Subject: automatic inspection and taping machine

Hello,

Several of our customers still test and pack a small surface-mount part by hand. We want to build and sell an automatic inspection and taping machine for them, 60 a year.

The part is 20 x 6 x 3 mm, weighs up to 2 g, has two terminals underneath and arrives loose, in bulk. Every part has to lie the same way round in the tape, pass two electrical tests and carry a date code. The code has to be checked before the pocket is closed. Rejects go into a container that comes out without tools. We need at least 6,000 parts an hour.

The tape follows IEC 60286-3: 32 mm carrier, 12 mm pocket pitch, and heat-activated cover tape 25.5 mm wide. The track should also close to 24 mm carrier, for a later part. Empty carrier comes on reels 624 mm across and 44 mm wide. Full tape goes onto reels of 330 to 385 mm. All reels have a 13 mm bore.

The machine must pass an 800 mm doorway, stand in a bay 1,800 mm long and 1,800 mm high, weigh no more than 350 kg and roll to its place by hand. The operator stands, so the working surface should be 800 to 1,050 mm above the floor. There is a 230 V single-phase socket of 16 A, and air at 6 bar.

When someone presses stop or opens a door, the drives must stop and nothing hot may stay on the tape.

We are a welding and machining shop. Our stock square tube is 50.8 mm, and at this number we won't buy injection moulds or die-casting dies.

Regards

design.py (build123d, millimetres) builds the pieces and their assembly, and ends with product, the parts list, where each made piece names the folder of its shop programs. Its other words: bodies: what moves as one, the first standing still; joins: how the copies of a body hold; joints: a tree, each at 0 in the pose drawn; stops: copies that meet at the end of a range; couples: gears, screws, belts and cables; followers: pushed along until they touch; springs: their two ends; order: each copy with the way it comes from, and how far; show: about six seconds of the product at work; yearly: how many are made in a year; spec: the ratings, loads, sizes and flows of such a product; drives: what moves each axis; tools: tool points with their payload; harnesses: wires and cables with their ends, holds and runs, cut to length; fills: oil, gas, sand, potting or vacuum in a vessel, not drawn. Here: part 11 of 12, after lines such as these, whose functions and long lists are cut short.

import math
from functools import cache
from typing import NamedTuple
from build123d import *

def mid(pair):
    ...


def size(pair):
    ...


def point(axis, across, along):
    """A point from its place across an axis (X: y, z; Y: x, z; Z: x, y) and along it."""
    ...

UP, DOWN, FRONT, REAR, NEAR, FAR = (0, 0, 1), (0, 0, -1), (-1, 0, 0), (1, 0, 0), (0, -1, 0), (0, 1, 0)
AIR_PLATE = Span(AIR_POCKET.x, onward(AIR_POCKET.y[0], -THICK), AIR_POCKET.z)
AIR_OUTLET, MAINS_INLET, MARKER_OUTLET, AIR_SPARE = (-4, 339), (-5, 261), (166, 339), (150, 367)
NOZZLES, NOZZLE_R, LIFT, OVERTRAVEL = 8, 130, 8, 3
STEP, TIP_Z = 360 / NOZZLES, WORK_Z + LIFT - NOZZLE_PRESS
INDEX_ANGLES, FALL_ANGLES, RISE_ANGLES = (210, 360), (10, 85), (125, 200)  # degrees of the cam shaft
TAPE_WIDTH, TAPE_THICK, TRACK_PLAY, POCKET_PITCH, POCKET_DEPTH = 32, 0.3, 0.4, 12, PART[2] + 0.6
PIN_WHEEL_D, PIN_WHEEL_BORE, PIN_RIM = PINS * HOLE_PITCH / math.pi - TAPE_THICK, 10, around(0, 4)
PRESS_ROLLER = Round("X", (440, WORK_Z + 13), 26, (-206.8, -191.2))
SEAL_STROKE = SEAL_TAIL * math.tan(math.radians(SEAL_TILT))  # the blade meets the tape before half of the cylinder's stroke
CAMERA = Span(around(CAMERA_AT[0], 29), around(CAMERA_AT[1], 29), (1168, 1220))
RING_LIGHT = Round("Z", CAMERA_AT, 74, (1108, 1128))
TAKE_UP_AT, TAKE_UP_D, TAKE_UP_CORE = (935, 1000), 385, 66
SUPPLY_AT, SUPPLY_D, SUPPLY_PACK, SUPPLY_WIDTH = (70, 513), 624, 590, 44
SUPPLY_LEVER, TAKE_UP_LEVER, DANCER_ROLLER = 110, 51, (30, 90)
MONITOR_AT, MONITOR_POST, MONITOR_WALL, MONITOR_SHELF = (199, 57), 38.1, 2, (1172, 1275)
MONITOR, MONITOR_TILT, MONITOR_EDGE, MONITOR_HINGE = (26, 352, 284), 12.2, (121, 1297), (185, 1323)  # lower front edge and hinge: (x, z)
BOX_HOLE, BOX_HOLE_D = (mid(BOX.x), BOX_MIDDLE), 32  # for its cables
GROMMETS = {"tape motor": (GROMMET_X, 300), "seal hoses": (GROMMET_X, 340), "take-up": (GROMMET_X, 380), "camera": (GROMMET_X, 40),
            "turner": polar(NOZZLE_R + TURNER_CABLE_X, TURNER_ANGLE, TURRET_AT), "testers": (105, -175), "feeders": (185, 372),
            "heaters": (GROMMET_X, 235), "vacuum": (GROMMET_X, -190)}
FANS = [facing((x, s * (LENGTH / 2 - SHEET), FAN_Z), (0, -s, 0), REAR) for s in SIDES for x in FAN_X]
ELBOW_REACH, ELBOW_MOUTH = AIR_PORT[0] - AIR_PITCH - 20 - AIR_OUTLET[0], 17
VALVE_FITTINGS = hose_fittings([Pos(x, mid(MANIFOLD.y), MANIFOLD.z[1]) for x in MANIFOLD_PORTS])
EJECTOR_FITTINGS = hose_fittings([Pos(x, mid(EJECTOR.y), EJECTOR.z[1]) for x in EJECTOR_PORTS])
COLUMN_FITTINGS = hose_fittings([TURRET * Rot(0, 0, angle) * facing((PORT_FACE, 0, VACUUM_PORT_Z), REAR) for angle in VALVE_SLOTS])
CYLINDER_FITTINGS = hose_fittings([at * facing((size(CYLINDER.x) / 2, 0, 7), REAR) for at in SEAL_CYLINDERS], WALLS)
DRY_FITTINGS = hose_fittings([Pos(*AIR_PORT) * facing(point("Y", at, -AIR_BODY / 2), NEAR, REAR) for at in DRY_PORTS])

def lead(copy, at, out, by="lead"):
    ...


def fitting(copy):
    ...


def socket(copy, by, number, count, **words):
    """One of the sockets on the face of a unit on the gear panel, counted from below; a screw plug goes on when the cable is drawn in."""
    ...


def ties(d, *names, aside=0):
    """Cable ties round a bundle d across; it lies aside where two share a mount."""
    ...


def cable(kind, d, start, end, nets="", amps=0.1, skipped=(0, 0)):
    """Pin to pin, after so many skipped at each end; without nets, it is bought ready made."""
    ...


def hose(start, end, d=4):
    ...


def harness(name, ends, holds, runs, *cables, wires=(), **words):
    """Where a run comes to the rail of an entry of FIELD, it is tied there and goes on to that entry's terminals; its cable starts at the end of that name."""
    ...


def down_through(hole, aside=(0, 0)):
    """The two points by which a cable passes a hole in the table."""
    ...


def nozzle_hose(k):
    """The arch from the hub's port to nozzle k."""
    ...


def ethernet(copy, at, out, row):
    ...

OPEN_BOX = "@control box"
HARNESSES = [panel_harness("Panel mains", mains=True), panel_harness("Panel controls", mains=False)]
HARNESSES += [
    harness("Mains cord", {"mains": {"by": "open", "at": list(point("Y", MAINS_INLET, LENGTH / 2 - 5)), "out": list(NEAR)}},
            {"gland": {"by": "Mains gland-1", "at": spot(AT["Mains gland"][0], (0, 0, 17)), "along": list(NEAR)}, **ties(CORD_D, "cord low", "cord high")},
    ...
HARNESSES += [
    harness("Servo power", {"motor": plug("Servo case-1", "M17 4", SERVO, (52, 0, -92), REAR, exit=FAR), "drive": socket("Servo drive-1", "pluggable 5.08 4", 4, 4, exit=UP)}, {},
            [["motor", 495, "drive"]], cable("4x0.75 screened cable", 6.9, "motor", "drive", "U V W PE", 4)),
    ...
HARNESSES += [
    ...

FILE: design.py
    harness("Vision", {"camera": lead("Camera-1", (-24, 0, size(CAMERA.z) - 14), DOWN), "ring light": lead("Ring light-1", (0, RING_LIGHT.d / 2, 14), FAR),
                       **{name.lower(): lead(f"{name}-1", (0, 0, -11), DOWN) for name in ("Feed sensor", "Polarity sensor")}, "usb": socket("Vision computer-1", "USB-A", 1, 5)},
            ties(8.5, "camera bar") | ties(9.4, "camera") | ties(7.7, "guard") | ties(4.5, "past indexer", "picture")
            | ties(4.5, "data high", "data low", "data foot", aside=-2.6),
            [["camera", 220, [-215, 130, 1165], [-145, 125, 1150], "camera bar tie"], ["ring light", 135, [-165, 150, 1125], "camera bar tie"],
             ["camera bar tie", 230, [-120, 65, 1000], *down_through("camera", (-3, 0)), "camera tie"],
             ["feed sensor", 190, *down_through("camera", (5, -3)), "camera tie"], ["polarity sensor", 190, *down_through("camera", (5, 3)), "camera tie"],
             ["camera tie", 165, "guard tie", 115, "feed sensor rail"], ["guard tie", 110, "polarity sensor rail"], ["guard tie", 105, "ring light rail"],
             ["camera tie", 165, "past indexer tie", 220, [-152, -190, 852], "picture tie", 310, "data high tie", 270, "data low tie", 325, "data foot tie", 210, [278, -285, 195], "usb"]],
            cable("USB cable", 4.5, "camera", "usb", amps=0.6)),
    harness("Monitor picture", {"video": lead("Monitor-1", (MONITOR[0] + 24, -5, 110), (0.6, 0, -0.8)), "computer": socket("Vision computer-1", "USB-C", 2, 5)},
            ties(4.5, "video", "video turn") | ties(4.5, "data high", "data low", "data foot", aside=2.6),
            [["video", 680, [MONITOR_AT[0] + 4, MONITOR_AT[1] - 4, 1290], *down_through(MONITOR_AT, (4, -4)), [228, 10, 885], "video tie", 225, "video turn tie",
              320, "data high tie", 270, "data low tie", 320, "data foot tie", 230, [278, -290, 220], "computer"]], cable("USB cable", 4.5, "video", "computer")),
    harness("Monitor supply", {"monitor": lead("Monitor-1", (MONITOR[0] + 24, 5, 110), (0.6, 0, -0.8))}, {},
            [["monitor", 785, [MONITOR_AT[0] + 4, MONITOR_AT[1] + 4, 1290], *down_through(MONITOR_AT, (4, 4)), [150, 110, 820], "monitor rail"]]),
    harness("Panel data", {"panel": ethernet("Touch panel-1", (-40, -20, -36), DOWN, FAR), "controller": ethernet("Controller-1", (-70, -75, 12), NEAR, REAR)}, {},
            [["panel", 755, [165, -312, 1110], [118, -322, 970], *down_through(BOX_HOLE, (-8, 1)), [165, -290, 620], "controller"]],
            cable("Cat6", 5, "panel", "controller"), after=OPEN_BOX),
    harness("Computer data", {"computer": socket("Vision computer-1", "RJ45", 3, 5), "controller": ethernet("Controller-1", (-70, -75, -12), NEAR, REAR)}, {},
            [["computer", 330, [275, -270, 380], "controller"]], cable("Cat6", 5, "computer", "controller")),
]

# Air and vacuum
HARNESSES += [
    harness("Air supply", {"unit": lead("Air outlet elbow-1", (ELBOW_MOUTH, 0, ELBOW_REACH), REAR, "fitting"), "valves": lead("Manifold fitting-1", (ELBOW_MOUTH, 0, 7), REAR, "fitting")},
            {}, [["unit", 77, list(point("Y", AIR_OUTLET, mid(AIR_PLATE.y))), "valves"]], hose("unit", "valves", 6)),
    harness("Ejector air", {"branch": fitting(DRY_FITTINGS[1]), "ejector": fitting(EJECTOR_FITTINGS[0])}, {}, [["branch", 145, [105, 305, 362], "ejector"]], hose("branch", "ejector")),
    harness("Blow-off air", {"branch": fitting(DRY_FITTINGS[0]), "valves": fitting(VALVE_FITTINGS[5])}, {}, [["branch", 100, [92, 312, 345], "valves"]], hose("branch", "valves")),
    harness("Valve vacuum", {"ejector": fitting(EJECTOR_FITTINGS[1]), "valves": fitting(VALVE_FITTINGS[4])}, {}, [["ejector", 190, [90, 322, 355], "valves"]], hose("ejector", "valves")),
    harness("Vacuum hoses",
            dict(zip(("ejector", "valve 3", "valve 4", "hold", "reject", "load"), map(fitting, [EJECTOR_FITTINGS[2], *VALVE_FITTINGS[2:4], *COLUMN_FITTINGS]))),
            ties(8.6, "vacuum low", "vacuum panel", "vacuum corner", "vacuum far", "vacuum middle", "vacuum near", "vacuum")
            | {"fork": {"at": [*GROMMETS["vacuum"], 938], "along": list(UP)}},
            [["ejector", 145, "vacuum low tie"], ["valve 3", 135, "vacuum low tie"], ["valve 4", 130, "vacuum low tie"],
             ["vacuum low tie", 220, "vacuum panel tie", 280, "vacuum corner tie", 160, "vacuum far tie", 128, "vacuum middle tie", 128, "vacuum near tie", 235, "vacuum tie", 63, "fork"],
             ["fork", 205, [-80, -175, 970], [-10, -140, 950], "hold"], ["fork", 67, "reject"], ["fork", 125, [-150, -140, 960], "load"]],
            hose("ejector", "hold"), hose("valve 3", "reject"), hose("valve 4", "load")),
    harness("Seal hoses", dict(zip(("valve 1", "valve 2", "rear", "front"), map(fitting, VALVE_FITTINGS[:2] + CYLINDER_FITTINGS))), ties(8, "air plate", "seal hoses"),
            [["valve 1", 105, "air plate tie", 540, "seal hoses tie", 265, [*GROMMETS["seal hoses"], 925], [-105, 420, 1025], "rear"], ["valve 2", 105, "air plate tie"],
             ["seal hoses tie", 390, [*GROMMETS["seal hoses"], 925], [-105, 400, 965], [-160, 468, 968], [-260, 475, 972], [-290, 475, 1003], "front"]],
            hose("valve 1", "rear"), hose("valve 2", "front")),
    *[nozzle_hose(k) for k in range(NOZZLES)],
]


# ======================================================================================================================
# ======================================================================================================================

def work_cycle(n):
    """Cycle n: nozzles and blades come down and lift again; then turret, tape and reels move on. The fans run throughout."""
    start, fed = 360 * n, POCKET_PITCH * (n + 1)
    rolled = {name: math.degrees(2 * fed / d) for name, d in (("pin wheel", PIN_WHEEL_D + TAPE_THICK), ("take-up", TAKE_UP_CORE), ("supply", SUPPLY_PACK),
                                                              ("cover reel", 50), ("upper roller", 24), ("lower roller", -11),
                                                              ("press roller", PRESS_ROLLER.d), ("dancer roller", DANCER_ROLLER[0]))}
    running = ["cam shaft", *(f"fan {k + 1}" for k in range(len(FANS)))]
    phases = ((RISE_ANGLES[0], 0.7, {"rear ram": SEAL_STROKE - 0.1, "front ram": SEAL_STROKE - 0.1}),
              (INDEX_ANGLES[0], 0.5, {"rear ram": 0, "front ram": 0}),
              (360, 0.8, {"turner": 180 * ((n + 1) % 2), "thrust pad": STEP * (n + 1), **rolled}))
    return [{"move": dict.fromkeys(running, start + angle) | moves, "seconds": seconds, "steady": True} for angle, seconds, moves in phases]
